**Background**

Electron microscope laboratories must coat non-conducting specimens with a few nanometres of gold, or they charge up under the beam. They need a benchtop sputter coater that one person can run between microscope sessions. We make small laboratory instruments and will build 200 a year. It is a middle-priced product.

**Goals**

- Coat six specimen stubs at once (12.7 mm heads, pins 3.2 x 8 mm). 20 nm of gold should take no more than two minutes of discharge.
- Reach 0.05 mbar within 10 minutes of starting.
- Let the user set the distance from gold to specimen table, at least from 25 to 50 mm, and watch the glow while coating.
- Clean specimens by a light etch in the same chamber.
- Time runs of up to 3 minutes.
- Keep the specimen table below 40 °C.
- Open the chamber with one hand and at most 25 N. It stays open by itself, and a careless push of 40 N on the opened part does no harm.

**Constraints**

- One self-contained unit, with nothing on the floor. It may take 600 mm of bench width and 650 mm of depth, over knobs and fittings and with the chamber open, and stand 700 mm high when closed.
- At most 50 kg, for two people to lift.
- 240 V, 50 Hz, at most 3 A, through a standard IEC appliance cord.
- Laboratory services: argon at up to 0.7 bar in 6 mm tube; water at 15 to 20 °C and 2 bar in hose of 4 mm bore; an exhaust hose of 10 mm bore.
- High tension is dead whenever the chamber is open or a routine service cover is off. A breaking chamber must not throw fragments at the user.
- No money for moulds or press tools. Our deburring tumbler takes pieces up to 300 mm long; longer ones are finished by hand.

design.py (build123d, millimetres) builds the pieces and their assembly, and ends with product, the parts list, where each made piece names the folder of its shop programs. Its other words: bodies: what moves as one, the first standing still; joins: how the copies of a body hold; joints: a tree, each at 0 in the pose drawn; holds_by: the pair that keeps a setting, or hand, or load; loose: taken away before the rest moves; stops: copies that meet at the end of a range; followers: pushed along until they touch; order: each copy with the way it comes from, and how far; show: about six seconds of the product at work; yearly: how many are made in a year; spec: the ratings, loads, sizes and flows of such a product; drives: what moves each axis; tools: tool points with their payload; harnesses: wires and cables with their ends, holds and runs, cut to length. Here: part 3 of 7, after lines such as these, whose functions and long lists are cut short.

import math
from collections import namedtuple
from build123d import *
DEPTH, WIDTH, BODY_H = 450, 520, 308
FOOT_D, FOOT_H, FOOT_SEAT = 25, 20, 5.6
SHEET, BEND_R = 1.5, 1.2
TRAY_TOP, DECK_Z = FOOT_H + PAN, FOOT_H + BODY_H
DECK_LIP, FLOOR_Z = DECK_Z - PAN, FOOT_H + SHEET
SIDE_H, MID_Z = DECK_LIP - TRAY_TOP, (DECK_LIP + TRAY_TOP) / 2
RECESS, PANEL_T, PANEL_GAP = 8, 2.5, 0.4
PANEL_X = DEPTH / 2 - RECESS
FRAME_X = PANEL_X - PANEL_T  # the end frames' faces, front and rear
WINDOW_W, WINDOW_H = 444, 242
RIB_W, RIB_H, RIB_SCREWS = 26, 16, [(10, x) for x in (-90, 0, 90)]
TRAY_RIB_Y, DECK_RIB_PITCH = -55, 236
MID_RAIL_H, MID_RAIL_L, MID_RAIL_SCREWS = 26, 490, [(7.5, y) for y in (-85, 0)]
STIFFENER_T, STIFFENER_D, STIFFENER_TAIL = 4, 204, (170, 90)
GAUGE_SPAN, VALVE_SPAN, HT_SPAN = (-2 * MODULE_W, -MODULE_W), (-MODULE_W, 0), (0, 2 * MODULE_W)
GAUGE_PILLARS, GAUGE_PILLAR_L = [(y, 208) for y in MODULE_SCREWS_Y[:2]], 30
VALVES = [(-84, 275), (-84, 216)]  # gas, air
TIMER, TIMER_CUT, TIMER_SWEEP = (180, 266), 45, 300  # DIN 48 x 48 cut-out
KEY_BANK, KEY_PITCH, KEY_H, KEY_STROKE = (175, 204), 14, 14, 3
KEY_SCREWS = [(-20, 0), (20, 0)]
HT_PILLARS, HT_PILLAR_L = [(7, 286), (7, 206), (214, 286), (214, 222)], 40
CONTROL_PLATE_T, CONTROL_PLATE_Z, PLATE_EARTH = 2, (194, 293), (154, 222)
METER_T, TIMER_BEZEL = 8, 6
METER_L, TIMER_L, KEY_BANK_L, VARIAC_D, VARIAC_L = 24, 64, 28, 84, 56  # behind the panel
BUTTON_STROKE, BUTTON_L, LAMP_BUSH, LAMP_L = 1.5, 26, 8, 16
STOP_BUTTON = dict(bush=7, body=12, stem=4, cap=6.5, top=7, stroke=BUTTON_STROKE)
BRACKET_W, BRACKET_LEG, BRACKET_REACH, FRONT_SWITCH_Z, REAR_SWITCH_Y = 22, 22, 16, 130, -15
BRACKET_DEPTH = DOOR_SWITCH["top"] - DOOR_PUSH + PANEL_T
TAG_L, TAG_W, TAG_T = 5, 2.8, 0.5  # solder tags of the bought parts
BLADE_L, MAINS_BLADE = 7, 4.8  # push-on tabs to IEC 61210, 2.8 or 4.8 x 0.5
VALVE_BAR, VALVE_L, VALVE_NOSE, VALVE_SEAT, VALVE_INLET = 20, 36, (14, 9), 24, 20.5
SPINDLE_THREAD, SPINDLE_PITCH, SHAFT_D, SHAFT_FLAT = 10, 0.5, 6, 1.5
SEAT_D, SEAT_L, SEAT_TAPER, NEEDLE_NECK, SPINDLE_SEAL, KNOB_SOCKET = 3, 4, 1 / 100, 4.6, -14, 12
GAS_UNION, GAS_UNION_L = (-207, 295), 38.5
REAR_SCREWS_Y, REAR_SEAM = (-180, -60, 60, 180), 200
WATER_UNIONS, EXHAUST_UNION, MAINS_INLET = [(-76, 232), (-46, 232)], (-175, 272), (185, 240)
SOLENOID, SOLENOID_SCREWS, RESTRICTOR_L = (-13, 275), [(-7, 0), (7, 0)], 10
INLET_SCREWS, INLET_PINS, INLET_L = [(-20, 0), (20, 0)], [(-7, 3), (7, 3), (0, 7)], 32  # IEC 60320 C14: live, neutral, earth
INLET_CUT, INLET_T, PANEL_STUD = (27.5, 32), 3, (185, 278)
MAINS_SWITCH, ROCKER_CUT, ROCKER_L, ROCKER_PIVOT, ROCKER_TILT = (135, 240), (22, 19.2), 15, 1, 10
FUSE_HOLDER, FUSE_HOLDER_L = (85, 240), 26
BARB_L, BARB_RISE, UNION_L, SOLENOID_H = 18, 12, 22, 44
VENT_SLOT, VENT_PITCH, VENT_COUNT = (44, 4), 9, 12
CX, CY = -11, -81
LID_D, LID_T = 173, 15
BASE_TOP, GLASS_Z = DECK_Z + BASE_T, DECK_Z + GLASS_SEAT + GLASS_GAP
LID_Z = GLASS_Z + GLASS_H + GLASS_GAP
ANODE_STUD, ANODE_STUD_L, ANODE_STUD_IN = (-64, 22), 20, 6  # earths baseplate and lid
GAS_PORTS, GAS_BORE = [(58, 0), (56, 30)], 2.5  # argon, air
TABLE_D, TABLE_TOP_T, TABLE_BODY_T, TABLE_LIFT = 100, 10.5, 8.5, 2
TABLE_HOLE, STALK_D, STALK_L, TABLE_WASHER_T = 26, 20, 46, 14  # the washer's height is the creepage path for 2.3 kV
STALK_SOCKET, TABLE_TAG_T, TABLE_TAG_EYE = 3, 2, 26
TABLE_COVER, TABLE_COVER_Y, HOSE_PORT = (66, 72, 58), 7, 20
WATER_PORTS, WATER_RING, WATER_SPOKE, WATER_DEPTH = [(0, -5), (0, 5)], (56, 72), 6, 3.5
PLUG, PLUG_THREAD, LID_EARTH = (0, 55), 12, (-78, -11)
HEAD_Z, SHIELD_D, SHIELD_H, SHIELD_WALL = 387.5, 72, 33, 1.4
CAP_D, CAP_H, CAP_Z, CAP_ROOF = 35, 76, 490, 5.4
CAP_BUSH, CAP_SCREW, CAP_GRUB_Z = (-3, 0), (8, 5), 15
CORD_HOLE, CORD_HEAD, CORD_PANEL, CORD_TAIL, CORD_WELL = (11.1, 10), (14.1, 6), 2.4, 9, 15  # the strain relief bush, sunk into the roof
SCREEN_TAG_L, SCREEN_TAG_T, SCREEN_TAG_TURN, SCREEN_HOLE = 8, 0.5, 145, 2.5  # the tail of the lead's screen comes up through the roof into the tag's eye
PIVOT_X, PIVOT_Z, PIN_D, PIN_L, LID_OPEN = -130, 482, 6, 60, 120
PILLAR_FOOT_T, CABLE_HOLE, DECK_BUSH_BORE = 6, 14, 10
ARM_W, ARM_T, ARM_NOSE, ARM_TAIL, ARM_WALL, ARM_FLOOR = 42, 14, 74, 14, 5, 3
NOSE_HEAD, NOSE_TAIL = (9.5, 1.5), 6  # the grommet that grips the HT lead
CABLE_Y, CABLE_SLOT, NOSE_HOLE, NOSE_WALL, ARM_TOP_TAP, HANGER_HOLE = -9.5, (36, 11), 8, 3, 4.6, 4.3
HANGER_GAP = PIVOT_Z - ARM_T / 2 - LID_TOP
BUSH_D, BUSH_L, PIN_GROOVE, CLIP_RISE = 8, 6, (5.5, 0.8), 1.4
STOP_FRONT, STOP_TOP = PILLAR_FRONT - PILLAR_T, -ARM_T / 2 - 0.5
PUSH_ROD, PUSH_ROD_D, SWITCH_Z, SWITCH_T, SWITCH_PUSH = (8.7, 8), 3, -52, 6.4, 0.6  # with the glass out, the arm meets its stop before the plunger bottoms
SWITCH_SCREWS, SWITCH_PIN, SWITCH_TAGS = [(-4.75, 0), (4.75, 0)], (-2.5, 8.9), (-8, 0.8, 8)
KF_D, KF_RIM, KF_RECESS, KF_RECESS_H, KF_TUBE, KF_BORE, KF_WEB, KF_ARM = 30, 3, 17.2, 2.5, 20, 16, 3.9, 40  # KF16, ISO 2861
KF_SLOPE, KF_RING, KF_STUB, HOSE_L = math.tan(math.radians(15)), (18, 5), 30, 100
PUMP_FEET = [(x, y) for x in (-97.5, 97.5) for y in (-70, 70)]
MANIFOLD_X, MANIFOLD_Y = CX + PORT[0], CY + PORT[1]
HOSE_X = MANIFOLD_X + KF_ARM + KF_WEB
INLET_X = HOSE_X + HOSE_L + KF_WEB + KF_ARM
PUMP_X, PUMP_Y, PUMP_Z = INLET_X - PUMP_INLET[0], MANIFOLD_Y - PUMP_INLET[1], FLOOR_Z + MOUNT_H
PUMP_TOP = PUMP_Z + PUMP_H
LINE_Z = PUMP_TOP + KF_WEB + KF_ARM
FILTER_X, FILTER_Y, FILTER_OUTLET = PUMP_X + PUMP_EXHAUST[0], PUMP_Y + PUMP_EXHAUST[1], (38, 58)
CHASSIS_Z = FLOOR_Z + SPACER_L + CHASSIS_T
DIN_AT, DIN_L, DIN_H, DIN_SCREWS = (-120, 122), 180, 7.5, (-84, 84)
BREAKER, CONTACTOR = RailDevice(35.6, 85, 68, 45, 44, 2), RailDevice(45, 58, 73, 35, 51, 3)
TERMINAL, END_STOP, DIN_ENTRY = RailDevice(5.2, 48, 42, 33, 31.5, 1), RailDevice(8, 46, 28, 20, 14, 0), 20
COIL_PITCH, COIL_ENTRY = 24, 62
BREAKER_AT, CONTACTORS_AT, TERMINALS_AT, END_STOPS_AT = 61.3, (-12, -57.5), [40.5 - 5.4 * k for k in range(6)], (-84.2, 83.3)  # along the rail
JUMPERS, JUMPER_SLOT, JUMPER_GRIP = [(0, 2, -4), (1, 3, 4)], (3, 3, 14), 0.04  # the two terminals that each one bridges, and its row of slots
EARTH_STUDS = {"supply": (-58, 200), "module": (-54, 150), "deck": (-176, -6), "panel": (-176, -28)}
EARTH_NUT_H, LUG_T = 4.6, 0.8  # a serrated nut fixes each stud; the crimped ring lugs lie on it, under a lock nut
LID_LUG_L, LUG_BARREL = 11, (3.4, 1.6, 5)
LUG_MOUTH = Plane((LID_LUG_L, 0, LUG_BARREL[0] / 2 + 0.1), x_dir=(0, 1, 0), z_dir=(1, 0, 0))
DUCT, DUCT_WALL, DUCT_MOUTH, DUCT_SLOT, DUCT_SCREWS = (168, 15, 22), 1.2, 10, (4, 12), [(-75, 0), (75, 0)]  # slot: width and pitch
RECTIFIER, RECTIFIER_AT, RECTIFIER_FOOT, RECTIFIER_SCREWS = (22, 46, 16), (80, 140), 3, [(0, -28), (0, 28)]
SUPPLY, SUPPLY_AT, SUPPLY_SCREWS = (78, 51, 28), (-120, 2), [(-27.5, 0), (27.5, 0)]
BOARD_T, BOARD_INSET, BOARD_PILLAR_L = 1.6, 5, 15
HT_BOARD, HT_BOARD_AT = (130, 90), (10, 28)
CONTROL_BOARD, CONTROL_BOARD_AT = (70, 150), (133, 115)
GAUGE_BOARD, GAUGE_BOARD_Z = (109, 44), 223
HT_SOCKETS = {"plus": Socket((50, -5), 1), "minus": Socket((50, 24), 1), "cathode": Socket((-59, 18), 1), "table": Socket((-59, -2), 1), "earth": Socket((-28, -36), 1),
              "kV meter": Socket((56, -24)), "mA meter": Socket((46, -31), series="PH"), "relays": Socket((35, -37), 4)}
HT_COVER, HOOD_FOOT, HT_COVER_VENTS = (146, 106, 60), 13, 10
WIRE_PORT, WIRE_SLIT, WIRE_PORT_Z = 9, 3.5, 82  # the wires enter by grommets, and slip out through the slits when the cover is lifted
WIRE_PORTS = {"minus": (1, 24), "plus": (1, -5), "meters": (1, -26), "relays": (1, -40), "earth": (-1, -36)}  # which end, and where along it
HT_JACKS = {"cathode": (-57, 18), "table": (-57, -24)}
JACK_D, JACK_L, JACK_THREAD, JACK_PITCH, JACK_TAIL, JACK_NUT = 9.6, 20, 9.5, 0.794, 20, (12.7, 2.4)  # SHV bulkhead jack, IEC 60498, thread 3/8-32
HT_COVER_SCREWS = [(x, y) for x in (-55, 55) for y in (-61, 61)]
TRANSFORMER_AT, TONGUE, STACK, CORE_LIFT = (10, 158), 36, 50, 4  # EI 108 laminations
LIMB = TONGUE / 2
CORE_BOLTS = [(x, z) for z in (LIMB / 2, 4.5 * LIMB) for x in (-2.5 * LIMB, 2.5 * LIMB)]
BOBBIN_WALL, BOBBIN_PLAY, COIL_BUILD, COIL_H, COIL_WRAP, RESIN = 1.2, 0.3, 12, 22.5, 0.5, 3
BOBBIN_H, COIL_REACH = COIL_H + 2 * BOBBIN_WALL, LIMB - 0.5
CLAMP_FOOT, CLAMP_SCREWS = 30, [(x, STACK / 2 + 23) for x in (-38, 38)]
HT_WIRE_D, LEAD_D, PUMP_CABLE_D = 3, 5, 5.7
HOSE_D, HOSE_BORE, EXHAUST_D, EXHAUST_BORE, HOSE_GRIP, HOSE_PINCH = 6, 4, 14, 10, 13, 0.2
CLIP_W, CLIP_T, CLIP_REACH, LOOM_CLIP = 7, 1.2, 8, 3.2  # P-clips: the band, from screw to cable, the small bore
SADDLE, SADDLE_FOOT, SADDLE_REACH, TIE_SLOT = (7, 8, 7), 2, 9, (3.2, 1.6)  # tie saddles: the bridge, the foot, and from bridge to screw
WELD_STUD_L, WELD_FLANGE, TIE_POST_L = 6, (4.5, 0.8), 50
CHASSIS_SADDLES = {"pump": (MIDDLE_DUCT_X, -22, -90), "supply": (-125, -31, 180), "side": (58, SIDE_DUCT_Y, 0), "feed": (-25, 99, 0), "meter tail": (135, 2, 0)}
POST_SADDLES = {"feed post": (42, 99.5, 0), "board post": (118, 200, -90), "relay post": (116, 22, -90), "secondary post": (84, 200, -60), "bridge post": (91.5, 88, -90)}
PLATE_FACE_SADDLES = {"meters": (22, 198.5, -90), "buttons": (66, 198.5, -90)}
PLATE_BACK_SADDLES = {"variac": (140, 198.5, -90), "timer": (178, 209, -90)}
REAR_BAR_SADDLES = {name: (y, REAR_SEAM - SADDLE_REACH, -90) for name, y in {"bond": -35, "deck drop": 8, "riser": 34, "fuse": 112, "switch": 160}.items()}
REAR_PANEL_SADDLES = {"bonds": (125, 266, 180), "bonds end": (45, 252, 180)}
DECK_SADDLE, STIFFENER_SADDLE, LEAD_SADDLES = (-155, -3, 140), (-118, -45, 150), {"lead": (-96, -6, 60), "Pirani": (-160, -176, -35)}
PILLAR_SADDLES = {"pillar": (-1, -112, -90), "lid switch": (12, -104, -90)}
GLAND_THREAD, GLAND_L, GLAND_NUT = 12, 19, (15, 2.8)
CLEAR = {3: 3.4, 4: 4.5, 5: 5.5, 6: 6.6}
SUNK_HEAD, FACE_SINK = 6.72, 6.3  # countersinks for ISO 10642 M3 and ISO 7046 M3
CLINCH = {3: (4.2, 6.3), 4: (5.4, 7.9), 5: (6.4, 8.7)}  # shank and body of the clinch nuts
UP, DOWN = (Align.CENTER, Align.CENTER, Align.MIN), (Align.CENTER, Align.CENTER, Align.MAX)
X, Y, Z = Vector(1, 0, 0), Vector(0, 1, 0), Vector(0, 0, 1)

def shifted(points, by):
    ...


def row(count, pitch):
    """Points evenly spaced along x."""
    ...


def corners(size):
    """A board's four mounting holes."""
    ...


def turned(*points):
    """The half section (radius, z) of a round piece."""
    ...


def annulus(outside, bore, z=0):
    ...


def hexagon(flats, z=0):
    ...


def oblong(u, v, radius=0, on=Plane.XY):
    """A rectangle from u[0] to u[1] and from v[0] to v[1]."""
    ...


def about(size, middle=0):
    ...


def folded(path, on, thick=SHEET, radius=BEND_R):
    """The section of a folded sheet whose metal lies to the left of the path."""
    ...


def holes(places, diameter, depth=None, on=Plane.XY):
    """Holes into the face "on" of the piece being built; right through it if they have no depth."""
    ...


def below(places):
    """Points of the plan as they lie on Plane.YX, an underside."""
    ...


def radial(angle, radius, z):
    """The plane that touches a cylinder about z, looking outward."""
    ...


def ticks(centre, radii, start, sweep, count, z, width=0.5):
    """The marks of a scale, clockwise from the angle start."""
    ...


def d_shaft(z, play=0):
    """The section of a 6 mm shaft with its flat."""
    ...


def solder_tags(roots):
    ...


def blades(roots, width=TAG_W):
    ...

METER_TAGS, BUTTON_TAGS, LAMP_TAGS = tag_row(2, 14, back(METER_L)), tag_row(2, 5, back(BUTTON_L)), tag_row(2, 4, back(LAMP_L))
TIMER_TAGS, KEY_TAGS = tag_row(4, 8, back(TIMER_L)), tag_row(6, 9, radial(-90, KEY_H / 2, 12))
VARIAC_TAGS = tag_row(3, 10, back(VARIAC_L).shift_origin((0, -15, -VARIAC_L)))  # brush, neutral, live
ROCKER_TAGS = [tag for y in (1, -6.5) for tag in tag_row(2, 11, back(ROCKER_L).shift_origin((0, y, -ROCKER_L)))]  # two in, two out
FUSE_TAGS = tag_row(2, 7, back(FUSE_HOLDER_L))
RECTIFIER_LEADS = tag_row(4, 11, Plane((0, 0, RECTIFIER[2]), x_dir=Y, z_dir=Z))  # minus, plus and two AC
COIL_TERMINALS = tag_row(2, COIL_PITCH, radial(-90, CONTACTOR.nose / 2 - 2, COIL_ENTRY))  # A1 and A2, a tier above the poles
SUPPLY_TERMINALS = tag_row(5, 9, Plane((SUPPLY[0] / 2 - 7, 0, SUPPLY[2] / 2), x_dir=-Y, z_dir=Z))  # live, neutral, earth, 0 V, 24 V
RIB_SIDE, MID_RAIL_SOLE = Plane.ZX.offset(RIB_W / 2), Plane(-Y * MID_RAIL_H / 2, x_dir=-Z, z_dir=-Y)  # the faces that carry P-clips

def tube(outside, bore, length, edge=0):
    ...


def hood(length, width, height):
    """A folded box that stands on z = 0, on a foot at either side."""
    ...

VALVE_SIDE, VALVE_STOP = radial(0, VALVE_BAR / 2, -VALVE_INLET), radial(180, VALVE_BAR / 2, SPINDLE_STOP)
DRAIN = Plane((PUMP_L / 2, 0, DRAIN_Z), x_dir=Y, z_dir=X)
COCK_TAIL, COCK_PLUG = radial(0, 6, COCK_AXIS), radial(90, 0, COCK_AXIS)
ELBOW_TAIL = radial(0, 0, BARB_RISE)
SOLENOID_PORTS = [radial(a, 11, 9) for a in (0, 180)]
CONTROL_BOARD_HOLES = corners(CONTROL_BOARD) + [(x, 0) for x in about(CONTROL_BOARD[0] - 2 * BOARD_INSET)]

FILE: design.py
def round_tongue(by, z):
    """The core's tongue, grown all round."""
    return oblong(about(TONGUE + 2 * by), about(STACK + 2 * by), by, Plane.XY.offset(z))


BARREL = BOBBIN_PLAY + BOBBIN_WALL
SECONDARY_LEADS = radial(-90, STACK / 2 + COIL_REACH - RESIN, RESIN + COIL_H / 2)  # where they leave the winding
COIL_LEAD_PITCH = 20


def make_bobbin():
    with BuildPart() as part:
        extrude(round_tongue(COIL_REACH, 0), BOBBIN_H)
        extrude(round_tongue(LIMB, BOBBIN_WALL) - round_tongue(BARREL, BOBBIN_WALL), COIL_H, mode=Mode.SUBTRACT)
        Box(TONGUE + 2 * BOBBIN_PLAY, STACK + 2 * BOBBIN_PLAY, 8 * LIMB, mode=Mode.SUBTRACT)
    return part.part


def winding(inside, outside, z):
    with BuildPart() as part:
        extrude(round_tongue(outside, z) - round_tongue(inside, z), COIL_H)
    return part.part


def make_primary_winding():
    return winding(BARREL, BARREL + COIL_BUILD, BOBBIN_WALL)


def make_primary_wrap():
    return winding(BARREL + COIL_BUILD, BARREL + COIL_BUILD + COIL_WRAP, BOBBIN_WALL)


def make_secondary_winding():
    return winding(BOBBIN_PLAY + RESIN, COIL_REACH - RESIN, RESIN)


def make_secondary_casting():
    """Solid resin all round the secondary, toward core and primary alike. Its two insulated leads are cast in."""
    with BuildPart() as part:
        extrude(round_tongue(COIL_REACH, 0) - round_tongue(BOBBIN_PLAY, 0), COIL_H + 2 * RESIN)
        add(make_secondary_winding(), mode=Mode.SUBTRACT)
        holes(row(2, COIL_LEAD_PITCH), HT_WIRE_D, RESIN, SECONDARY_LEADS.offset(RESIN))
    return part.part


def make_core_clamp():
    """On the chassis, z = 0, against the core's +y face."""
    with BuildPart() as part:
        extrude(folded([(STACK / 2, CORE_LIFT + 5 * LIMB), (STACK / 2, 0), (STACK / 2 + CLAMP_FOOT, 0)], Plane.YZ), 3 * LIMB, both=True)
        extrude(oblong(about(4 * LIMB + 2), about(3 * LIMB + 2, CORE_LIFT + 2.5 * LIMB), 1, Plane.XZ), STACK, both=True, mode=Mode.SUBTRACT)
        holes(shifted(CORE_BOLTS, (0, CORE_LIFT)), CLEAR[4], on=Plane.XZ)
        holes(CLAMP_SCREWS, CLEAR[4])
    return part.part


def board(size, screws):
    with BuildPart() as part:
        extrude(oblong(about(size[0]), about(size[1]), 2), BOARD_T)
        holes(screws, 3.2)
    return part.part


def make_ht_board():
    """Smooths the HT, feeds both meters, and switches it to the cathode or the table. It is"""
    with BuildPart() as part:
        add(board(HT_BOARD, corners(HT_BOARD)))
        holes([socket.at for socket in HT_SOCKETS.values() if socket.pins == 1], 1.6)
    return part.part


def make_control_board():
    """The 24 V latches and the interlock chain"""
    return board(CONTROL_BOARD, CONTROL_BOARD_HOLES)


def make_gauge_board():
    """Its parts face the rear; x and y are the machine's -y and z."""
    with BuildPart() as part:
        extrude(oblong(about(GAUGE_BOARD[0], -sum(GAUGE_SPAN) / 2), about(GAUGE_BOARD[1], GAUGE_BOARD_Z), 2), BOARD_T)
        holes([(-y, z) for y, z in GAUGE_PILLARS], 3.2)
    return part.part


def make_ht_rectifier():
    width, length, height = RECTIFIER
    with BuildPart() as part:
        extrude(oblong(about(width), about(length), 2), height)
        with BuildSketch():
            SlotCenterPoint((0, 0), RECTIFIER_SCREWS[1], 10)
        extrude(amount=RECTIFIER_FOOT)
        holes(RECTIFIER_SCREWS, CLEAR[3])
        with Locations(*RECTIFIER_LEADS):
            Cylinder(2.5, TAG_L, align=UP)
    return part.part


def make_lid_earth_tag():
    """A bare crimp ring, DIN 46234 3-1; its barrel lies toward +x. It is"""
    across, bore, length = LUG_BARREL
    with BuildPart() as part:
        with BuildSketch():
            Circle(3)
            Rectangle(LID_LUG_L, across, align=(Align.MIN, Align.CENTER))
        extrude(amount=LUG_T)
        with BuildSketch(LUG_MOUTH):
            Circle(across / 2)
        extrude(amount=-length)
        holes([(0, 0)], 3.2)
        holes([(0, 0)], bore, length, LUG_MOUTH)
    return part.part


def make_screen_tag():
    """A solder tag for an M3 screw; its eye lies toward +x."""
    with BuildPart() as part:
        with BuildSketch():
            Circle(3)
            SlotCenterPoint((SCREEN_TAG_L / 2, 0), (SCREEN_TAG_L, 0), 3.6)
        extrude(amount=SCREEN_TAG_T)
        holes([(0, 0)], 3.3)
        holes([(SCREEN_TAG_L, 0)], 2)
    return part.part


def make_ht_jack():
    """Its flange bears on z = 0. The contact lies deep in the bayonet barrel; a PTFE nose carries the solder post."""
    barrel, thread = JACK_D / 2, JACK_THREAD / 2
    with BuildPart() as part:
        revolve(turned((0, -JACK_TAIL), (1.2, -JACK_TAIL), (1.2, 4 - JACK_TAIL), (3.3, 4 - JACK_TAIL), (3.3, -6), (thread, -6), (thread, 0), (6.35, 0), (6.35, 3),
                       (barrel, 3), (barrel, JACK_L), (barrel - 0.6, JACK_L), (barrel - 0.6, 5), (0, 5)))
        with Locations((0, 0, JACK_L - 4)):
            Cylinder(1, JACK_D + 1.5, rotation=(0, 90, 0))  # bayonet pins
    return part.part


HT_PORTS = {name: Plane((end * (HT_COVER[0] / 2 + SHEET), y, WIRE_PORT_Z - CHASSIS_Z), x_dir=-Z, z_dir=X * end) for name, (end, y) in WIRE_PORTS.items()}


def make_ht_cover():
    height = HT_COVER[2]
    with BuildPart() as part:
        add(hood(*HT_COVER))
        holes(HT_COVER_SCREWS, CLEAR[3])
        holes(HT_JACKS.values(), JACK_THREAD + 0.3)
        with BuildSketch(Plane.XY.offset(height)), GridLocations(VENT_PITCH, 0, HT_COVER_VENTS, 1):
            SlotOverall(*VENT_SLOT, rotation=90)
        extrude(amount=SHEET, mode=Mode.SUBTRACT)
        with BuildSketch(*HT_PORTS.values()):
            Circle(WIRE_PORT / 2)
            Rectangle(height, WIRE_SLIT, align=(Align.MIN, Align.CENTER))
        extrude(amount=-SHEET, mode=Mode.SUBTRACT)
    return part.part


def make_din_rail():
    """EN 60715 top hat, 35 x 7.5, along x."""
    with BuildPart() as part:
        extrude(folded([(-17.5, DIN_H - 1), (-13.5, DIN_H - 1), (-13.5, 0), (13.5, 0), (13.5, DIN_H - 1), (17.5, DIN_H - 1)], Plane.YZ, 1, 0.5), DIN_L / 2, both=True)
        holes([(x, 0) for x in DIN_SCREWS], CLEAR[4])
    return part.part


def make_wiring_duct():
    """Along x. Its fingers close over the wires."""
    (length, width, height), (slot, pitch) = DUCT, DUCT_SLOT
    with BuildPart() as part:
        Box(*DUCT, align=UP)
        with Locations((0, 0, DUCT_WALL)):
            Box(length, width - 2 * DUCT_WALL, height - 2 * DUCT_WALL, align=UP, mode=Mode.SUBTRACT)
            Box(length, DUCT_MOUTH, height, align=UP, mode=Mode.SUBTRACT)
        with Locations((0, 0, slot)), GridLocations(pitch, 0, length // pitch - 1, 1):
            Box(slot, width, height, align=UP, mode=Mode.SUBTRACT)
        holes(DUCT_SCREWS, CLEAR[3])
    return part.part


def clamp_screws(places, well, z):
    """Slotted terminal screws, sunk in their wells."""
    with BuildSketch(Plane.XY.offset(z)) as wells, Locations(*places):
        Circle(well / 2)
        Circle(0.4 * well, mode=Mode.SUBTRACT)
        Rectangle(0.9 * well, 0.15 * well)
    extrude(wells.sketch, -1.5, mode=Mode.SUBTRACT)


def rail_device(width, height, depth, nose, shoulder, poles):
    """Hooked on a 35 mm rail whose face is z = 0, with its terminals at +y and -y."""
    with BuildPart() as part:
        with Locations((0, 0, -5.5)):
            Box(width, height, shoulder + 5.5, align=UP)
        Box(width, nose, depth, align=UP)
        chamfer(part.edges().filter_by(Axis.X).group_by(Axis.Z)[-1], 1.5)
        Box(width, 33.6, 5.5, align=DOWN, mode=Mode.SUBTRACT)
        Box(width, 35.2, 1.1, align=DOWN, mode=Mode.SUBTRACT)
        if poles:
            well = min(7, 0.7 * width / poles)
            with Locations((0, 0, DIN_ENTRY)), GridLocations(width / poles, height, poles, 2):
                Box(well, 4, 8, mode=Mode.SUBTRACT)
            clamp_screws(GridLocations(width / poles, (height + nose) / 2, poles, 2).locations, well, shoulder)
    return part.part


def make_breaker():
    with BuildPart() as part:
        add(rail_device(*BREAKER))
        extrude(oblong(about(BREAKER.width - 6), (2, 8), 1, Plane.XY.offset(BREAKER.depth)), 8)  # toggle
    return part.part


def make_contactor():
    with BuildPart() as part:
        add(rail_device(*CONTACTOR))
        extrude(oblong(about(10), about(6), 1, Plane.XY.offset(CONTACTOR.depth)), -3, mode=Mode.SUBTRACT)  # window on the armature
        with Locations(*COIL_TERMINALS):
            Box(5, 6, 2, align=UP, mode=Mode.SUBTRACT)
        clamp_screws(shifted(row(2, COIL_PITCH), (0, 7 - CONTACTOR.nose / 2)), 6, CONTACTOR.depth)
    return part.part


def make_rail_terminal():
    with BuildPart() as part:
        add(rail_device(*TERMINAL))
        with Locations(*[(0, y, TERMINAL.depth) for _, _, y in JUMPERS]):
            Box(*JUMPER_SLOT, align=DOWN, mode=Mode.SUBTRACT)
    return part.part


def make_terminal_jumper():
    """Its insulated back lies on the terminals, z = 0; the middle pin is broken out."""
    span = TERMINALS_AT[0] - TERMINALS_AT[2]
    with BuildPart() as part:
        Box(span + TERMINAL.width, JUMPER_SLOT[1] + 1, 3, align=UP)
        with Locations(*row(2, span)):
            Box(JUMPER_SLOT[0], JUMPER_SLOT[1] + JUMPER_GRIP, JUMPER_SLOT[2], align=DOWN)
        chamfer(part.edges().group_by(Axis.Z)[0], 0.6)
    return part.part


def make_end_stop():
    return rail_device(*END_STOP)


def make_power_supply():
    length, width, height = SUPPLY
    with BuildPart() as part:
        Box(*SUPPLY, align=UP)
        with Locations((length / 2, 0, height)):
            Box(28, width, height, mode=Mode.SUBTRACT)  # step for the terminals
        holes([(x, y) for x in range(-30, 20, 9) for y in (-15, -5, 5, 15)], 4, 1, Plane.XY.offset(height))
        holes(below(SUPPLY_SCREWS), 3, 4, Plane.YX)
        with Locations(*SUPPLY_TERMINALS):
            Box(9, 7.5, TAG_L, align=UP)
    return part.part


def make_mains_inlet():
    face = Plane.XY.offset(INLET_T)
    with BuildPart() as part:
        with BuildSketch():
            RectangleRounded(31, 36, 2)
            with Locations(*INLET_SCREWS):
                Circle(5)
            make_hull()
        extrude(amount=INLET_T)
        extrude(oblong(about(INLET_CUT[0] - 0.4), about(INLET_CUT[1] - 0.4), 2.3), -24)
        with BuildSketch(face):
            Polygon((-12.3, -3.3), (12.3, -3.3), (12.3, 8.3), (7.3, 13.3), (-7.3, 13.3), (-12.3, 8.3), align=None)
        extrude(amount=-16.5, mode=Mode.SUBTRACT)
        with Locations(*[(x, y, -14) for x, y in INLET_PINS]):
            Box(2, 4, 15.5, align=UP)
        with Locations(*[(x, y, -INLET_L) for x, y in INLET_PINS]):
            Box(0.8, 6.3, 16, align=UP)
        with BuildSketch(face), Locations((0, -10.2)):  # fuse drawer
            Rectangle(24, 8)
            Rectangle(23, 7, mode=Mode.SUBTRACT)
            with Locations((0, 3)):
                Rectangle(7, 2)
        extrude(amount=-1.5, mode=Mode.SUBTRACT)
        with Locations(*[(x, y, INLET_T) for x, y in INLET_SCREWS]):
            CounterSinkHole(CLEAR[3] / 2, 3.2)
    return part.part


def make_mains_switch():
    """Snaps into the panel, whose face is z = 0."""
    width, height = ROCKER_CUT
    with BuildPart() as part:
        extrude(oblong(about(width + 2), about(height + 1.8), 1), 2)
        chamfer(part.edges().group_by(Axis.Z)[-1], 0.5)
        Box(width - 0.3, height - 0.3, ROCKER_L, align=DOWN)
        with BuildSketch(Plane.YZ):  # catches
            Polygon((-height / 2 - 0.5, -SHEET), (0.2 - height / 2, -8), (height / 2 - 0.2, -8), (height / 2 + 0.5, -SHEET), align=None)
        extrude(amount=width / 4, both=True)
        Box(width - 1.7, height - 2.3, 9, mode=Mode.SUBTRACT)
        with Locations(Plane.YZ.shift_origin((0, 0, ROCKER_PIVOT))):
            Cylinder(0.65, width - 0.8, mode=Mode.SUBTRACT)
        blades(ROCKER_TAGS, MAINS_BLADE)
    return part.part


def make_mains_rocker():
    """Level, on its pivots along x."""
    reach = ROCKER_CUT[1] / 2 - 1.3
    with BuildPart() as part:
        with BuildSketch(Plane.YZ):
            Circle(reach)
            Polygon((0, 1.3), (-reach, 2.8), (-reach, -2), (reach, -2), (reach, 2.8), align=None, mode=Mode.INTERSECT)
        extrude(amount=ROCKER_CUT[0] / 2 - 1, both=True)
        Cylinder(0.6, ROCKER_CUT[0] - 0.9, rotation=(0, 90, 0))
    return part.part


def make_fuse_holder():
    """Its collar bears on z = 0; the slotted cap carries the fuse."""
    body, top = GLAND_THREAD / 2, 5
    with BuildPart() as part:
        revolve(turned((0, -FUSE_HOLDER_L), (5, -FUSE_HOLDER_L), (5, -10), (body, -9), (body, 0), (7.5, 0), (7.5, 2), (6.5, 3), (5, 3), (5, top), (0, top)))
        with Locations((0, 0, top)):
            Box(10, 1.2, 1.5, align=DOWN, mode=Mode.SUBTRACT)
        blades(FUSE_TAGS, MAINS_BLADE)
    return part.part


# ================================================================ Controls

def needle_pivot(meter):
    return 0, meter["rise"] - 0.7 * meter["window"][1]


def meter_window(meter, z, rim=0):
    return oblong(about(meter["window"][0] + 2 * rim), about(meter["window"][1] + 2 * rim, meter["rise"]), on=Plane.XY.offset(z))


def meter_case(meter):
    """A moving-coil meter on the panel's face, with its needle at rest."""
    (width, height), reach = meter["bezel"], 0.95 * meter["window"][1]
    with BuildPart() as part:
        Box(width, height, METER_T, align=UP)
        chamfer(part.edges().group_by(Axis.Z)[-1], 0.6)
        extrude(meter_window(meter, METER_T), -4, mode=Mode.SUBTRACT)
        add(meter_pane(meter), mode=Mode.SUBTRACT)
        with Locations(Pos(*needle_pivot(meter), METER_T - 2.3) * Rot(Z=meter["rest"])):
            Box(reach, 0.5, 0.4, align=(Align.MIN, Align.CENTER, Align.CENTER))
        with Locations((0, 5.2 - height / 2, METER_T)):  # zero adjuster
            Cylinder(2.5, 0.6, align=UP)
            Box(0.7, 6, 0.6, align=UP, mode=Mode.SUBTRACT)
        Cylinder(meter["barrel"] / 2, METER_L, align=DOWN)
        with Locations(*meter["studs"]):
            Cylinder(1.5, 9, align=DOWN)
        solder_tags(METER_TAGS)
    return part.part


def meter_dial(meter):
    reach = 0.9 * meter["window"][1]
    with BuildPart() as part:
        extrude(meter_window(meter, METER_T - 4), 1)
        for count, length in ((26, 1.06), (6, 1.13)):
            extrude(ticks(needle_pivot(meter), (reach, length * reach), meter["rest"], 2 * (meter["rest"] - 90), count, METER_T - 3, 0.3), -0.2, mode=Mode.SUBTRACT)
    return part.part


def meter_pane(meter):
    with BuildPart() as part:
        extrude(meter_window(meter, METER_T - 1.6, 0.8), 1)
    return part.part


def button_case(button, terminals=solder_tags):
    """The panel's face is z = 0."""
    with BuildPart() as part:
        revolve(turned((0, -BUTTON_L), (button["body"] / 2, -BUTTON_L), (button["body"] / 2, -PANEL_T), (button["bush"] / 2, -PANEL_T), (button["bush"] / 2, 3), (0, 3)))
        holes([(0, 0)], button["stem"] + 0.1, 9 + button["stroke"], Plane.XY.offset(3))
        terminals(BUTTON_TAGS)
    return part.part


def button_plunger(button):
    with BuildPart() as part:
        with Locations((0, 0, button["top"])):
            Cylinder(button["cap"] / 2, button["top"] - 3 - button["stroke"], align=DOWN)
            Cylinder(button["stem"] / 2, button["top"] + 6, align=DOWN)
        fillet(part.edges().sort_by(Axis.Z)[-1], 0.8)
    return part.part


def make_button_ring():
    return tube(9.5, STOP_BUTTON["bush"], 3, 0.3)


def make_round_lamp():
    with BuildPart() as part:
        Cylinder(5.5, 5, align=UP)
        fillet(part.edges().sort_by(Axis.Z)[-1], 2.5)
        Cylinder(LAMP_BUSH / 2, LAMP_L, align=DOWN)
        solder_tags(LAMP_TAGS)
    return part.part


def make_gauge_lamp():
    with BuildPart() as part:
        extrude(oblong(about(10), about(10), 1.5), 5)
        chamfer(part.edges().group_by(Axis.Z)[-1], 0.8)
        Cylinder(LAMP_BUSH / 2, LAMP_L, align=DOWN)
        solder_tags(LAMP_TAGS)
    return part.part


def knob(base, top, height):
    """Fluted, for a 6 mm shaft with a flat; its mark points to +y."""
    with BuildPart() as part:
        Cone(base / 2, top / 2, height, align=UP)
        chamfer(part.edges().sort_by(Axis.Z)[-1], 0.8)
        with PolarLocations(base / 2 + 0.3, 12, 15), Locations(Rot(Y=-math.degrees(math.atan2((base - top) / 2, height))) * Pos(Z=3)):
            Cylinder(0.8, height, align=UP, mode=Mode.SUBTRACT)
        extrude(oblong(about(0.8), (1, top / 2), on=Plane.XY.offset(height)), -0.4, mode=Mode.SUBTRACT)
        extrude(d_shaft(0, -0.04), KNOB_SOCKET, mode=Mode.SUBTRACT)  # a push fit
    return part.part


def make_voltage_knob():
    return knob(21, 18, 20)


def make_valve_knob():
    return knob(20, 18, 16)


def make_variable_transformer():
    """Behind the control plate, whose back is z = 0."""
    with BuildPart() as part:
        Cylinder(VARIAC_D / 2, VARIAC_L, align=DOWN)
        fillet(part.edges().filter_by(GeomType.CIRCLE), 5)
        Cylinder(5, 8, align=UP)
        holes([(0, 0)], SHAFT_D + 0.1, 38, Plane.XY.offset(8))
        solder_tags(VARIAC_TAGS)
    return part.part


def make_voltage_shaft():
    face = CONTROL_PLATE_T + HT_PILLAR_L + PANEL_T
    with BuildPart() as part:
        with Locations((0, 0, face)):
            Cylinder(SHAFT_D / 2, face + 30, align=DOWN)
        extrude(d_shaft(face), 1 + KNOB_SOCKET)
    return part.part


def make_timer():
    with BuildPart() as part:
        extrude(oblong(about(48), about(48), 2), TIMER_BEZEL)
        chamfer(part.edges().group_by(Axis.Z)[-1], 1)
        Box(TIMER_CUT - 0.4, TIMER_CUT - 0.4, TIMER_L, align=DOWN)
        holes([(0, 0)], SHAFT_D + 0.1, 12, Plane.XY.offset(TIMER_BEZEL))
        extrude(ticks((0, 0), (12, 17), 90, TIMER_SWEEP, 11, TIMER_BEZEL, 0.8), -0.3, mode=Mode.SUBTRACT)
        with Locations((15, 18, TIMER_BEZEL)):
            Cylinder(1.5, 1, align=UP)  # run lamp
        solder_tags(TIMER_TAGS)
    return part.part


def make_timer_dial():
    with BuildPart() as part:
        revolve(turned((0, -12), (SHAFT_D / 2, -12), (SHAFT_D / 2, 0.3), (19, 0.3), (18.5, 7), (17, 7), (17, 3), (7, 3), (6, 8), (0, 8)))
        extrude(oblong(about(3), (0, 17.5), on=Plane.XY.offset(3)), 4)  # pointer
    return part.part


def make_timer_clip():
    with BuildPart() as part:
        Box(TIMER_CUT + 7, TIMER_CUT + 5, 10, align=DOWN)
        Box(TIMER_CUT - 0.4, TIMER_CUT - 0.4, 10, align=DOWN, mode=Mode.SUBTRACT)
    return part.part


def make_key_bank():
    """Stands on the control plate's face."""
    with BuildPart() as part:
        Box(4 * KEY_PITCH, KEY_H, KEY_BANK_L, align=UP)
        with Locations((0, 0, KEY_BANK_L)), GridLocations(KEY_PITCH, 0, 4, 1):
            Box(3.4, 3.4, 10 + KEY_STROKE, align=DOWN, mode=Mode.SUBTRACT)
        holes(below(KEY_SCREWS), 3, 6, Plane.YX)
        solder_tags(KEY_TAGS)
    return part.part


def make_key():
    """The bank's face is z = 0."""
    with BuildPart() as part:
        with Locations((0, 0, KEY_STROKE)):
            Box(KEY_PITCH - 0.6, KEY_H, HT_PILLAR_L + PANEL_T + 7 - KEY_BANK_L - KEY_STROKE, align=UP)
            chamfer(part.edges().group_by(Axis.Z)[-1], 0.7)
            Box(3.3, 3.3, 10 + KEY_STROKE, align=DOWN)
    return part.part


def make_lid_switch():
    """Lies on a broad side, its plunger toward +y."""
    seam = Plane.XY.offset(SWITCH_T - 1.2)
    with BuildPart() as part:
        extrude(oblong(about(19.8), (-2.9, 7.3)), SWITCH_T)
        chamfer(part.edges().filter_by(Axis.Z), 0.4)
        holes(SWITCH_SCREWS, 2.35)
        holes([(SWITCH_T / 2, SWITCH_PIN[0])], 2.1, 2.2, Plane.ZX.offset(7.3))
        extrude(oblong(about(19.8), (-2.9, 7.3), on=seam) - oblong(about(19.4), (-2.7, 7.1), on=seam), 0.15, mode=Mode.SUBTRACT)
    return part.part


def make_lid_switch_plunger():
    """At rest, in the switch's frame."""
    with BuildPart() as part:
        with Locations(Plane((*SWITCH_PIN, SWITCH_T / 2), z_dir=Y)):
            Cylinder(1, 2.8, align=DOWN)
        fillet(part.edges().sort_by(Axis.Y)[-1], 0.4)
    return part.part


def make_lid_switch_terminals():
    with BuildPart() as part:
        with Locations(*[(x, -6.1, SWITCH_T / 2) for x in SWITCH_TAGS]):
            Box(0.5, 6.4, 3.2)
        holes([(-7.1, SWITCH_T / 2)], 1.6, on=Plane.YZ)
    return part.part


# ================================================================ Standard parts

def shank(size, length):
    revolve(turned((0, -length), (0.38 * size, -length), (size / 2, 0.12 * size - length), (size / 2, 0), (0, 0)))


def cross_recess(size, head, top, depth):
    with Locations((0, 0, top)), PolarLocations(0, 2, 45, 180):
        Box(0.55 * head, 0.22 * size, depth, align=DOWN, mode=Mode.SUBTRACT)


def pan_screw(size, length):
    """ISO 7045"""
    head, height = {3: (5.6, 2.4), 4: (8, 3.1), 5: (9.5, 3.7)}[size]
    with BuildPart() as part:
        Cylinder(head / 2, height, align=UP)
        fillet(part.edges().sort_by(Axis.Z)[-1], 0.55 * height)
        cross_recess(size, head, height, 0.6 * height)
        shank(size, length)
    return part.part


def make_face_screw():
    """ISO 7046 M3 x 8"""
    head, cone = 5.5, (FACE_SINK - 3) / 2
    with BuildPart() as part:
        Cone(1.5, FACE_SINK / 2, cone, align=DOWN)
        Cylinder(head / 2, cone, align=DOWN, mode=Mode.INTERSECT)
        shank(3, 8)
        cross_recess(3, head, 0, 1.3)
    return part.part


def cap_screw(size, length):
    """ISO 4762"""
    head, key = {2: (3.8, 1.5), 4: (7, 3), 6: (10, 5)}[size]
    with BuildPart() as part:
        Cylinder(head / 2, size, align=UP)
        chamfer(part.edges().sort_by(Axis.Z)[-1], size / 10)
        extrude(hexagon(key, size), -0.55 * size, mode=Mode.SUBTRACT)
        shank(size, length)
    return part.part


def button_screw(size, length):
    """ISO 7380"""
    head, height, key = {3: (5.7, 1.65, 2), 6: (10.5, 3.3, 4)}[size]
    with BuildPart() as part:
        with BuildSketch(Plane.XZ):
            with BuildLine():
                Polyline((0.62 * key, height), (0, height), (0, 0), (head / 2, 0), (head / 2, 0.15 * height))
                RadiusArc((0.62 * key, height), (head / 2, 0.15 * height), 0.6 * head)
            make_face()
        revolve()
        extrude(hexagon(key, height), -0.6 * height, mode=Mode.SUBTRACT)
        shank(size, length)
    return part.part


def countersunk_screw(length):
    """ISO 10642 M3"""
    with BuildPart() as part:
        Cone(1.5, SUNK_HEAD / 2, 1.86, align=DOWN)
        shank(3, length)
        extrude(hexagon(2), -1.3, mode=Mode.SUBTRACT)
    return part.part


def set_screw(size, length):
    """ISO 4026"""
    with BuildPart() as part:
        shank(size, length)
        extrude(hexagon(size / 2), -0.4 * length, mode=Mode.SUBTRACT)
    return part.part


def nut(size, flats, height):
    with BuildPart() as part:
        extrude(hexagon(flats), height)
        edge = min(0.08 * flats, height / 4)
        revolve(turned((size / 2, 0), (0.49 * flats, 0), (0.6 * flats, edge), (0.6 * flats, height - edge), (0.49 * flats, height), (size / 2, height)), mode=Mode.INTERSECT)
    return part.part

def make_lock_nut():
    """ISO 10511 M4"""
    with BuildPart() as part:
        add(nut(4, 7, 3.2))
        extrude(annulus(6.6, 4, 3.2), 1.8)
        chamfer(part.edges().group_by(Axis.Z)[-1].sort_by(SortBy.RADIUS)[-1], 0.5)
    return part.part


def make_earth_nut():
    with BuildPart() as part:
        extrude(hexagon(7), EARTH_NUT_H)
        revolve(turned((0, 0), (5, 0), (5, 0.8), (3.4, 1.5), (0, 1.5)))
        holes([(0, 0)], 4)
    return part.part


def clinch_nut(size):
    with BuildPart() as part:
        extrude(annulus(CLINCH[size][0], size), -0.9)
        extrude(annulus(CLINCH[size][1], size), 1.5 if size == 3 else 2)
    return part.part


def standoff(size, flats, length):
    with BuildPart() as part:
        extrude(hexagon(flats), length)
        holes([(0, 0)], size)
    return part.part


def o_ring(bore, cord):
    with BuildPart() as part:
        Torus((bore + cord) / 2, cord / 2)
    return part.part


def disc_spring(outside, bore, thick, height):
    """Its rim stands on z = 0."""
    with BuildPart() as part:
        revolve(turned((outside / 2, 0), (outside / 2, thick), (bore / 2, height), (bore / 2, height - thick)))
    return part.part


def make_cord_bush():
    """Its head bears on z = 0. The hole shuts its two halves on the lead, and its barbs snap in behind."""
    (hole, flats), (head, height), grip = CORD_HOLE, CORD_HEAD, CORD_PANEL + 0.1
    with BuildPart() as part:
        revolve(turned((0, -CORD_TAIL), (hole / 2 - 0.9, -CORD_TAIL), (hole / 2 + 0.5, -grip), (hole / 2 - 0.1, -grip), (hole / 2 - 0.1, 0), (0, 0)))
        Box(head, flats - 0.2, 2 * CORD_TAIL, mode=Mode.INTERSECT)
        Box(0.3, head, 2 * CORD_TAIL, mode=Mode.SUBTRACT)
        Cylinder(head / 2, height, align=UP)
        fillet(part.edges().sort_by(Axis.Z)[-1], 1.5)
        holes([(0, 0)], LEAD_D)
    return part.part


def make_arm_grommet():
    """Its head bears on z = 0. Like the cord bush, it grips the lead and snaps in behind the wall."""
    (head, height), shank, grip = NOSE_HEAD, NOSE_HOLE / 2 - 0.1, NOSE_WALL + 0.1
    with BuildPart() as part:
        revolve(turned((0, -NOSE_TAIL), (shank - 0.4, -NOSE_TAIL), (shank + 0.5, -grip), (shank, -grip), (shank, 0), (0, 0)))
        Box(0.3, head, 2 * NOSE_TAIL, mode=Mode.SUBTRACT)
        Cylinder(head / 2, height, align=UP)
        fillet(part.edges().sort_by(Axis.Z)[-1], 1)
        holes([(0, 0)], LEAD_D)
    return part.part


def grommet(hole, bore, wall, flange, lip):
    """The wall's outer face is z = 0."""
    with BuildPart() as part:
        extrude(annulus(flange, bore, lip), -wall - 2 * lip)
        fillet(part.edges().filter_by(GeomType.CIRCLE).group_by(SortBy.RADIUS)[-1], 0.45 * lip)
        extrude(annulus(flange, hole), -wall, mode=Mode.SUBTRACT)
    return part.part


def make_deck_bush():
    """Lines the hole through pillar foot, deck and stiffener, and snaps in under them."""
    outside, bore, grip = CABLE_HOLE / 2 - 0.1, DECK_BUSH_BORE / 2, PILLAR_FOOT_T + SHEET + STIFFENER_T + 0.1
    with BuildPart() as part:
        revolve(turned((outside - 1.1, -grip - 3), (outside - 0.2, -grip - 3), (outside + 0.5, -grip), (outside, -grip), (outside, 0),
                       (outside + 2, 0), (outside + 2, 1.5), (bore, 1.5), (bore, -3), (outside - 1.1, -5)))
        fillet(part.edges().group_by(Axis.Z)[-1], 1)
        with Locations((0, 0, -3)), PolarLocations(0, 2, 45, 180):
            Box(2 * CABLE_HOLE, 1.5, grip, align=DOWN, mode=Mode.SUBTRACT)
    return part.part


def make_cable_gland(cable=LEAD_D):
    """Its hexagon bears on z = 0; the dome nut is drawn up on the cable."""
    with BuildPart() as part:
        Cylinder(6.7, GLAND_L, align=UP)
        fillet(part.edges().sort_by(Axis.Z)[-1], 3)
        for z, height in ((0, 4.6), (5.6, 6.5)):
            extrude(hexagon(14, z), height)
        shank(GLAND_THREAD, 6)
        holes([(0, 0)], cable)
    return part.part


def clip_axis(bundle):
    """Where the cable lies in a P-clip; it runs along y."""
    return Vector(CLIP_REACH, 0, bundle / 2 + CLIP_T)


def p_clip(bundle):
    """Drawn shut, its screw on the origin."""
    loop = clip_axis(bundle)
    with BuildPart() as part:
        extrude(oblong((-CLIP_W / 2, loop.X), about(CLIP_W)), 2 * CLIP_T)
        fillet(part.edges().filter_by(Axis.Z).group_by(Axis.X)[0], 0.4 * CLIP_W)
        with Locations(Plane.XZ.shift_origin(loop)):
            Cylinder(loop.Z, CLIP_W)
            Cylinder(bundle / 2, CLIP_W, mode=Mode.SUBTRACT)
        holes([(0, 0)], CLEAR[3])
    return part.part


def make_tie_saddle():
    """Its screw stands on the origin. The bundle runs along x, over screw and bridge, and the tie passes under the bridge."""
    _, width, height = SADDLE
    with BuildPart() as part:
        with Locations((SADDLE_REACH, 0)):
            Box(*SADDLE, align=UP)
        fillet(part.edges().group_by(Axis.Z)[-1], 1)
        extrude(oblong((-width / 2, SADDLE_REACH), about(width), 3), SADDLE_FOOT)
        with Locations((SADDLE_REACH, 0, height - SADDLE_FOOT)):
            Box(TIE_SLOT[0], width, TIE_SLOT[1], align=DOWN, mode=Mode.SUBTRACT)
        holes([(0, 0)], CLEAR[3])
        Cylinder(WELD_FLANGE[0] / 2 + 0.25, WELD_FLANGE[1] + 0.1, align=UP, mode=Mode.SUBTRACT)
    return part.part


def make_saddle_stud():
    with BuildPart() as part:
        Cylinder(WELD_FLANGE[0] / 2, WELD_FLANGE[1], align=UP)
        Cylinder(1.5, WELD_STUD_L, align=UP)
        chamfer(part.edges().sort_by(Axis.Z)[-1], 0.4)
    return part.part


def ear_clamp(hose):
    """Pinched shut about z."""
    with BuildPart() as part:
        with BuildSketch():
            for wall, mode in ((0.5, Mode.ADD), (0, Mode.SUBTRACT)):
                Circle(hose / 2 + wall, mode=mode)
                Rectangle(hose / 2 + 1.7, 0.6 + 2 * wall, align=(Align.MIN, Align.CENTER), mode=mode)
                with Locations((hose / 2 + 1.7, 0)):
                    SlotCenterToCenter(2.4, 0.8 + 2 * wall, rotation=90, mode=mode)
        extrude(amount=2.5, both=True)
    return part.part


def make_shoulder_screw():
    with BuildPart() as part:
        Cylinder(3.5, 3, align=UP)
        extrude(hexagon(2.5, 3), -2, mode=Mode.SUBTRACT)
        Cylinder(2, HANGER_GAP + ARM_FLOOR, align=DOWN)
        shank(3, HANGER_GAP + ARM_FLOOR + 6)
    return part.part


def make_push_on_washer():
    grip = PIN_GROOVE[0] / 2
    with BuildPart() as part:
        revolve(turned((grip, CLIP_RISE - 0.4), (3.1, CLIP_RISE - 0.4), (4.8, 0), (6.2, 0), (6.2, 0.4), (4.9, 0.4), (3.2, CLIP_RISE), (grip, CLIP_RISE)))
    return part.part


def make_foot():
    with BuildPart() as part:
        Cone(21 / 2, FOOT_D / 2, FOOT_H, align=DOWN)
        fillet(part.edges().sort_by(Axis.Z)[0], 1.9)
        holes([(0, 0)], 5.3)
        holes([(0, 0)], 11, FOOT_H - FOOT_SEAT, Plane.YX.offset(FOOT_H))
    return part.part


# ================================================================ Places

def front(at=(0, 0), out=0):
    """On the front panels' face, z outward."""
    return Plane((PANEL_X + out, *at), x_dir=Y, z_dir=X).location


def rear(at=(0, 0), out=0):
    """On the rear panel's outer face, z outward."""
    return Plane((-FRAME_X - SHEET - out, *at), x_dir=-Y, z_dir=-X).location


FLIP = Rot(Y=180)
BASE, LID, HEAD, HINGE = Pos(CX, CY, DECK_Z), Pos(CX, CY, LID_Z), Pos(CX, CY, HEAD_Z), Pos(PIVOT_X, CY, PIVOT_Z)
CAP, TABLE = Pos(CX, CY, CAP_Z), Pos(CX, CY, BASE_TOP + TABLE_LIFT)
TABLE_TAG, TABLE_HOOD = BASE * Pos(Z=-TABLE_WASHER_T - TABLE_TAG_T), BASE * Plane.YX.location
PUMP, MANIFOLD = Pos(PUMP_X, PUMP_Y, PUMP_Z), Pos(MANIFOLD_X, MANIFOLD_Y, DECK_Z)
TRANSFORMER, RAIL = Pos(*TRANSFORMER_AT, CHASSIS_Z), Pos(*DIN_AT, CHASSIS_Z) * Rot(Z=90)
SOLENOID_SEAT = rear(SOLENOID, -SHEET) * FLIP
PLATE_OUT, BOARD_Z = -PANEL_T - HT_PILLAR_L, CHASSIS_Z + BOARD_PILLAR_L
MOUNTS = shifted(PUMP_FEET, (PUMP_X, PUMP_Y))
LEDGES = [Rot(Z=turn) * Pos(0, WIDTH / 2 - SHEET, z) * way for z, way in ((TRAY_TOP, Location()), (DECK_LIP, FLIP)) for turn in (180, 0)]
DECK_RIBS = [Pos(0, y, DECK_Z - SHEET) * Rot(X=180) for y in about(DECK_RIB_PITCH, CY)]
MID_RAIL, HT_COVER_ROOF = front((0, MID_Z), -PANEL_T - SHEET), Pos(*HT_BOARD_AT, CHASSIS_Z + HT_COVER[2])
UNDER_DECK = -SHEET - STIFFENER_T
JACKS, TABLE_GLAND = {name: HT_COVER_ROOF * Pos(*p, SHEET) for name, p in HT_JACKS.items()}, TABLE_HOOD * Pos(TABLE_TAG_EYE, 0, TABLE_COVER[2] + SHEET)
HT_GROMMETS = {name: Pos(*HT_BOARD_AT, CHASSIS_Z) * port.location for name, port in HT_PORTS.items()}
PRIMARY_SEAT = TRANSFORMER * Pos(Z=CORE_LIFT + LIMB)
SECONDARY_SEAT = PRIMARY_SEAT * Pos(Z=BOBBIN_H) * Rot(Z=180)  # its leads leave on the side away from the primary's
CONTACTORS = [RAIL * Pos(along, 0, DIN_H) * Rot(Z=180) for along in CONTACTORS_AT]  # their coil terminals face the 24 V duct
BRACKETS = [front((WINDOW_W / 2, FRONT_SWITCH_Z), -PANEL_T) * Rot(Z=90), rear((REAR_SWITCH_Y, REAR_SEAM - MID_RAIL_H / 2), -SHEET) * Rot(Z=180)]
DOOR_SWITCHES = [bracket * Pos(0, BRACKET_REACH, PANEL_T - BRACKET_DEPTH) for bracket in BRACKETS]
COCK = PUMP * DRAIN.location
DRAIN_HOSE = COCK * COCK_TAIL.offset(BARB_L - HOSE_GRIP).location
STUDS = {**{name: Pos(*p, CHASSIS_Z) for name, p in EARTH_STUDS.items()}, "inlet": rear(PANEL_STUD, -SHEET) * FLIP,
         "plate": front(PLATE_EARTH, PLATE_OUT - CONTROL_PLATE_T) * FLIP, "anode": BASE * Pos(*ANODE_STUD) * Rot(X=180)}
LUGS = {  # the ring lugs on each stud, from the lowest, and how each points
    "supply": {"supply earth": 205, "HT return": 295, "pump earth": 250}, "module": {"feed earth": 270}, "deck": {"deck earth": 180}, "panel": {"panel earth": 180},
    "inlet": {"inlet earth": 0, "chassis bond": 170, "water bond": 220}, "plate": {"plate earth": 100}, "anode": {"baseplate earth": 180, "lid earth": 130}}
LID_LUG, SCREEN_TAG = LID * Pos(*LID_EARTH, LID_T) * Rot(Z=180), CAP * Pos(*CAP_SCREW, CAP_H) * Rot(Z=SCREEN_TAG_TURN)


def saddles_on(face, saddles, under=False):
    """The places of tie saddles that stand on a face, or hang under it."""
    return {name: face * Pos(u, v) * Rot(Z=turn) * Pos(X=-SADDLE_REACH) * Rot(X=180 * under) for name, (u, v, turn) in saddles.items()}


ON_CHASSIS, ON_POSTS = saddles_on(Pos(Z=CHASSIS_Z), CHASSIS_SADDLES), saddles_on(Pos(Z=CHASSIS_Z + TIE_POST_L), POST_SADDLES)
ON_PLATE = saddles_on(front(out=PLATE_OUT), PLATE_FACE_SADDLES) | saddles_on(front(out=PLATE_OUT - CONTROL_PLATE_T), PLATE_BACK_SADDLES, True)
ON_LEAD_POSTS = saddles_on(Pos(Z=DECK_Z - SHEET - WELD_FLANGE[1] - BOARD_PILLAR_L), LEAD_SADDLES, True)
ON_STEEL = {  # these sit on studs that are welded on before coating, so nothing shows outside
    "Rear frame-1": saddles_on(rear(out=-2 * SHEET) * FLIP, REAR_BAR_SADDLES), "Rear panel-1": saddles_on(rear(out=-SHEET) * FLIP, REAR_PANEL_SADDLES),
    "Pillar-1": saddles_on(HINGE * Plane.YZ.offset(STOP_FRONT).location, PILLAR_SADDLES, True),
    "Deck stiffener-1": saddles_on(Pos(Z=DECK_Z + UNDER_DECK), {"stiffener": STIFFENER_SADDLE}, True), "Deck-1": saddles_on(Pos(Z=DECK_Z - SHEET), {"deck": DECK_SADDLE}, True)}
ON_STUDS, ON_SCREWS = {name: place for saddles in ON_STEEL.values() for name, place in saddles.items()}, ON_CHASSIS | ON_POSTS | ON_PLATE | ON_LEAD_POSTS
SADDLES, WELD_STUDS = ON_STUDS | ON_SCREWS, ON_STUDS | {name: place * Pos(Z=-BOARD_PILLAR_L - WELD_FLANGE[1]) for name, place in ON_LEAD_POSTS.items()}


def on_line(x, way=1):
    """On the foreline's axis, z along it."""
    return Plane((x, MANIFOLD_Y, LINE_Z), x_dir=-Z, z_dir=X * way).location


def beside(x, z, y):
    """On a side of the pillar or the arm, z outward."""
    return HINGE * Pos(x, y, z) * Rot(X=math.copysign(90, -y))


def side_grip(x):
    """The corner screws pass through an end frame as well as the side panel."""
    return 2 * SHEET if x else SHEET


def stacked(disc, groups, nested=1):
    """Disc springs in numbered groups that face each other; group 0 stands on its rim, on z = 0."""
    rise = disc.height + (nested - 1) * disc.thick
    return [Pos(Z=k * rise + n * disc.thick) * (Pos(Z=disc.height) * FLIP if k % 2 else Location()) for k in groups for n in range(nested)]


KF_JOINTS = [on_line(MANIFOLD_X - KF_ARM - KF_WEB / 2, -1), on_line(HOSE_X - KF_WEB / 2), on_line(HOSE_X + HOSE_L + KF_WEB / 2, -1) * Rot(Z=90),
             Pos(INLET_X, MANIFOLD_Y, PUMP_TOP + KF_WEB / 2) * Rot(Z=-90), Pos(FILTER_X, FILTER_Y, PUMP_TOP + KF_WEB / 2)]  # gauge, hose, elbow, inlet, exhaust
GAS_INLET, AIR_INLET = (front(p, -PANEL_T) * VALVE_SIDE.location for p in VALVES)
ARGON_PORT, AIR_PORT = (BASE * Pos(*p) * FLIP for p in GAS_PORTS)
BARBS = [*[TABLE * Pos(*p, -STALK_L) * FLIP for p in WATER_PORTS], AIR_PORT, *[front(p, -PANEL_T - VALVE_L) * FLIP for p in VALVES]]
RESTRICTOR, SOLENOID_INLET = (SOLENOID_SEAT * port.location for port in SOLENOID_PORTS)
ELBOW_BARBS = [Plane(port.position, x_dir=tail, z_dir=Plane(port).z_dir).location
               for port, tail in ((ARGON_PORT, X), (GAS_INLET, -X), (RESTRICTOR * Pos(Z=RESTRICTOR_L), X), (SOLENOID_INLET, X))]
*TABLE_TIPS, AIR_PORT_TIP, GAS_VALVE_OUT, AIR_VALVE_OUT = (barb * Pos(Z=BARB_L) for barb in BARBS)
ARGON_PORT_TIP, GAS_VALVE_IN, SOLENOID_OUT, SOLENOID_IN = (barb * ELBOW_TAIL.offset(BARB_L).location for barb in ELBOW_BARBS)
GAS_TIP, *WATER_TIPS, EXHAUST_TIP = (rear(p) * FLIP * Pos(Z=UNION_L) for p in (GAS_UNION, *WATER_UNIONS, EXHAUST_UNION))
FILTER_TIP = Pos(FILTER_X, FILTER_Y, PUMP_TOP + KF_WEB) * radial(180, *FILTER_OUTLET).location
PIRANI_CLIPS, HOSE_CLIPS = ([rib * RIB_SIDE.location * Pos(*p) for p in RIB_SCREWS[:count]] for rib, count in zip(DECK_RIBS, (3, 2)))
RAIL_CLIPS = [MID_RAIL * MID_RAIL_SOLE.location * Pos(*p) for p in MID_RAIL_SCREWS]
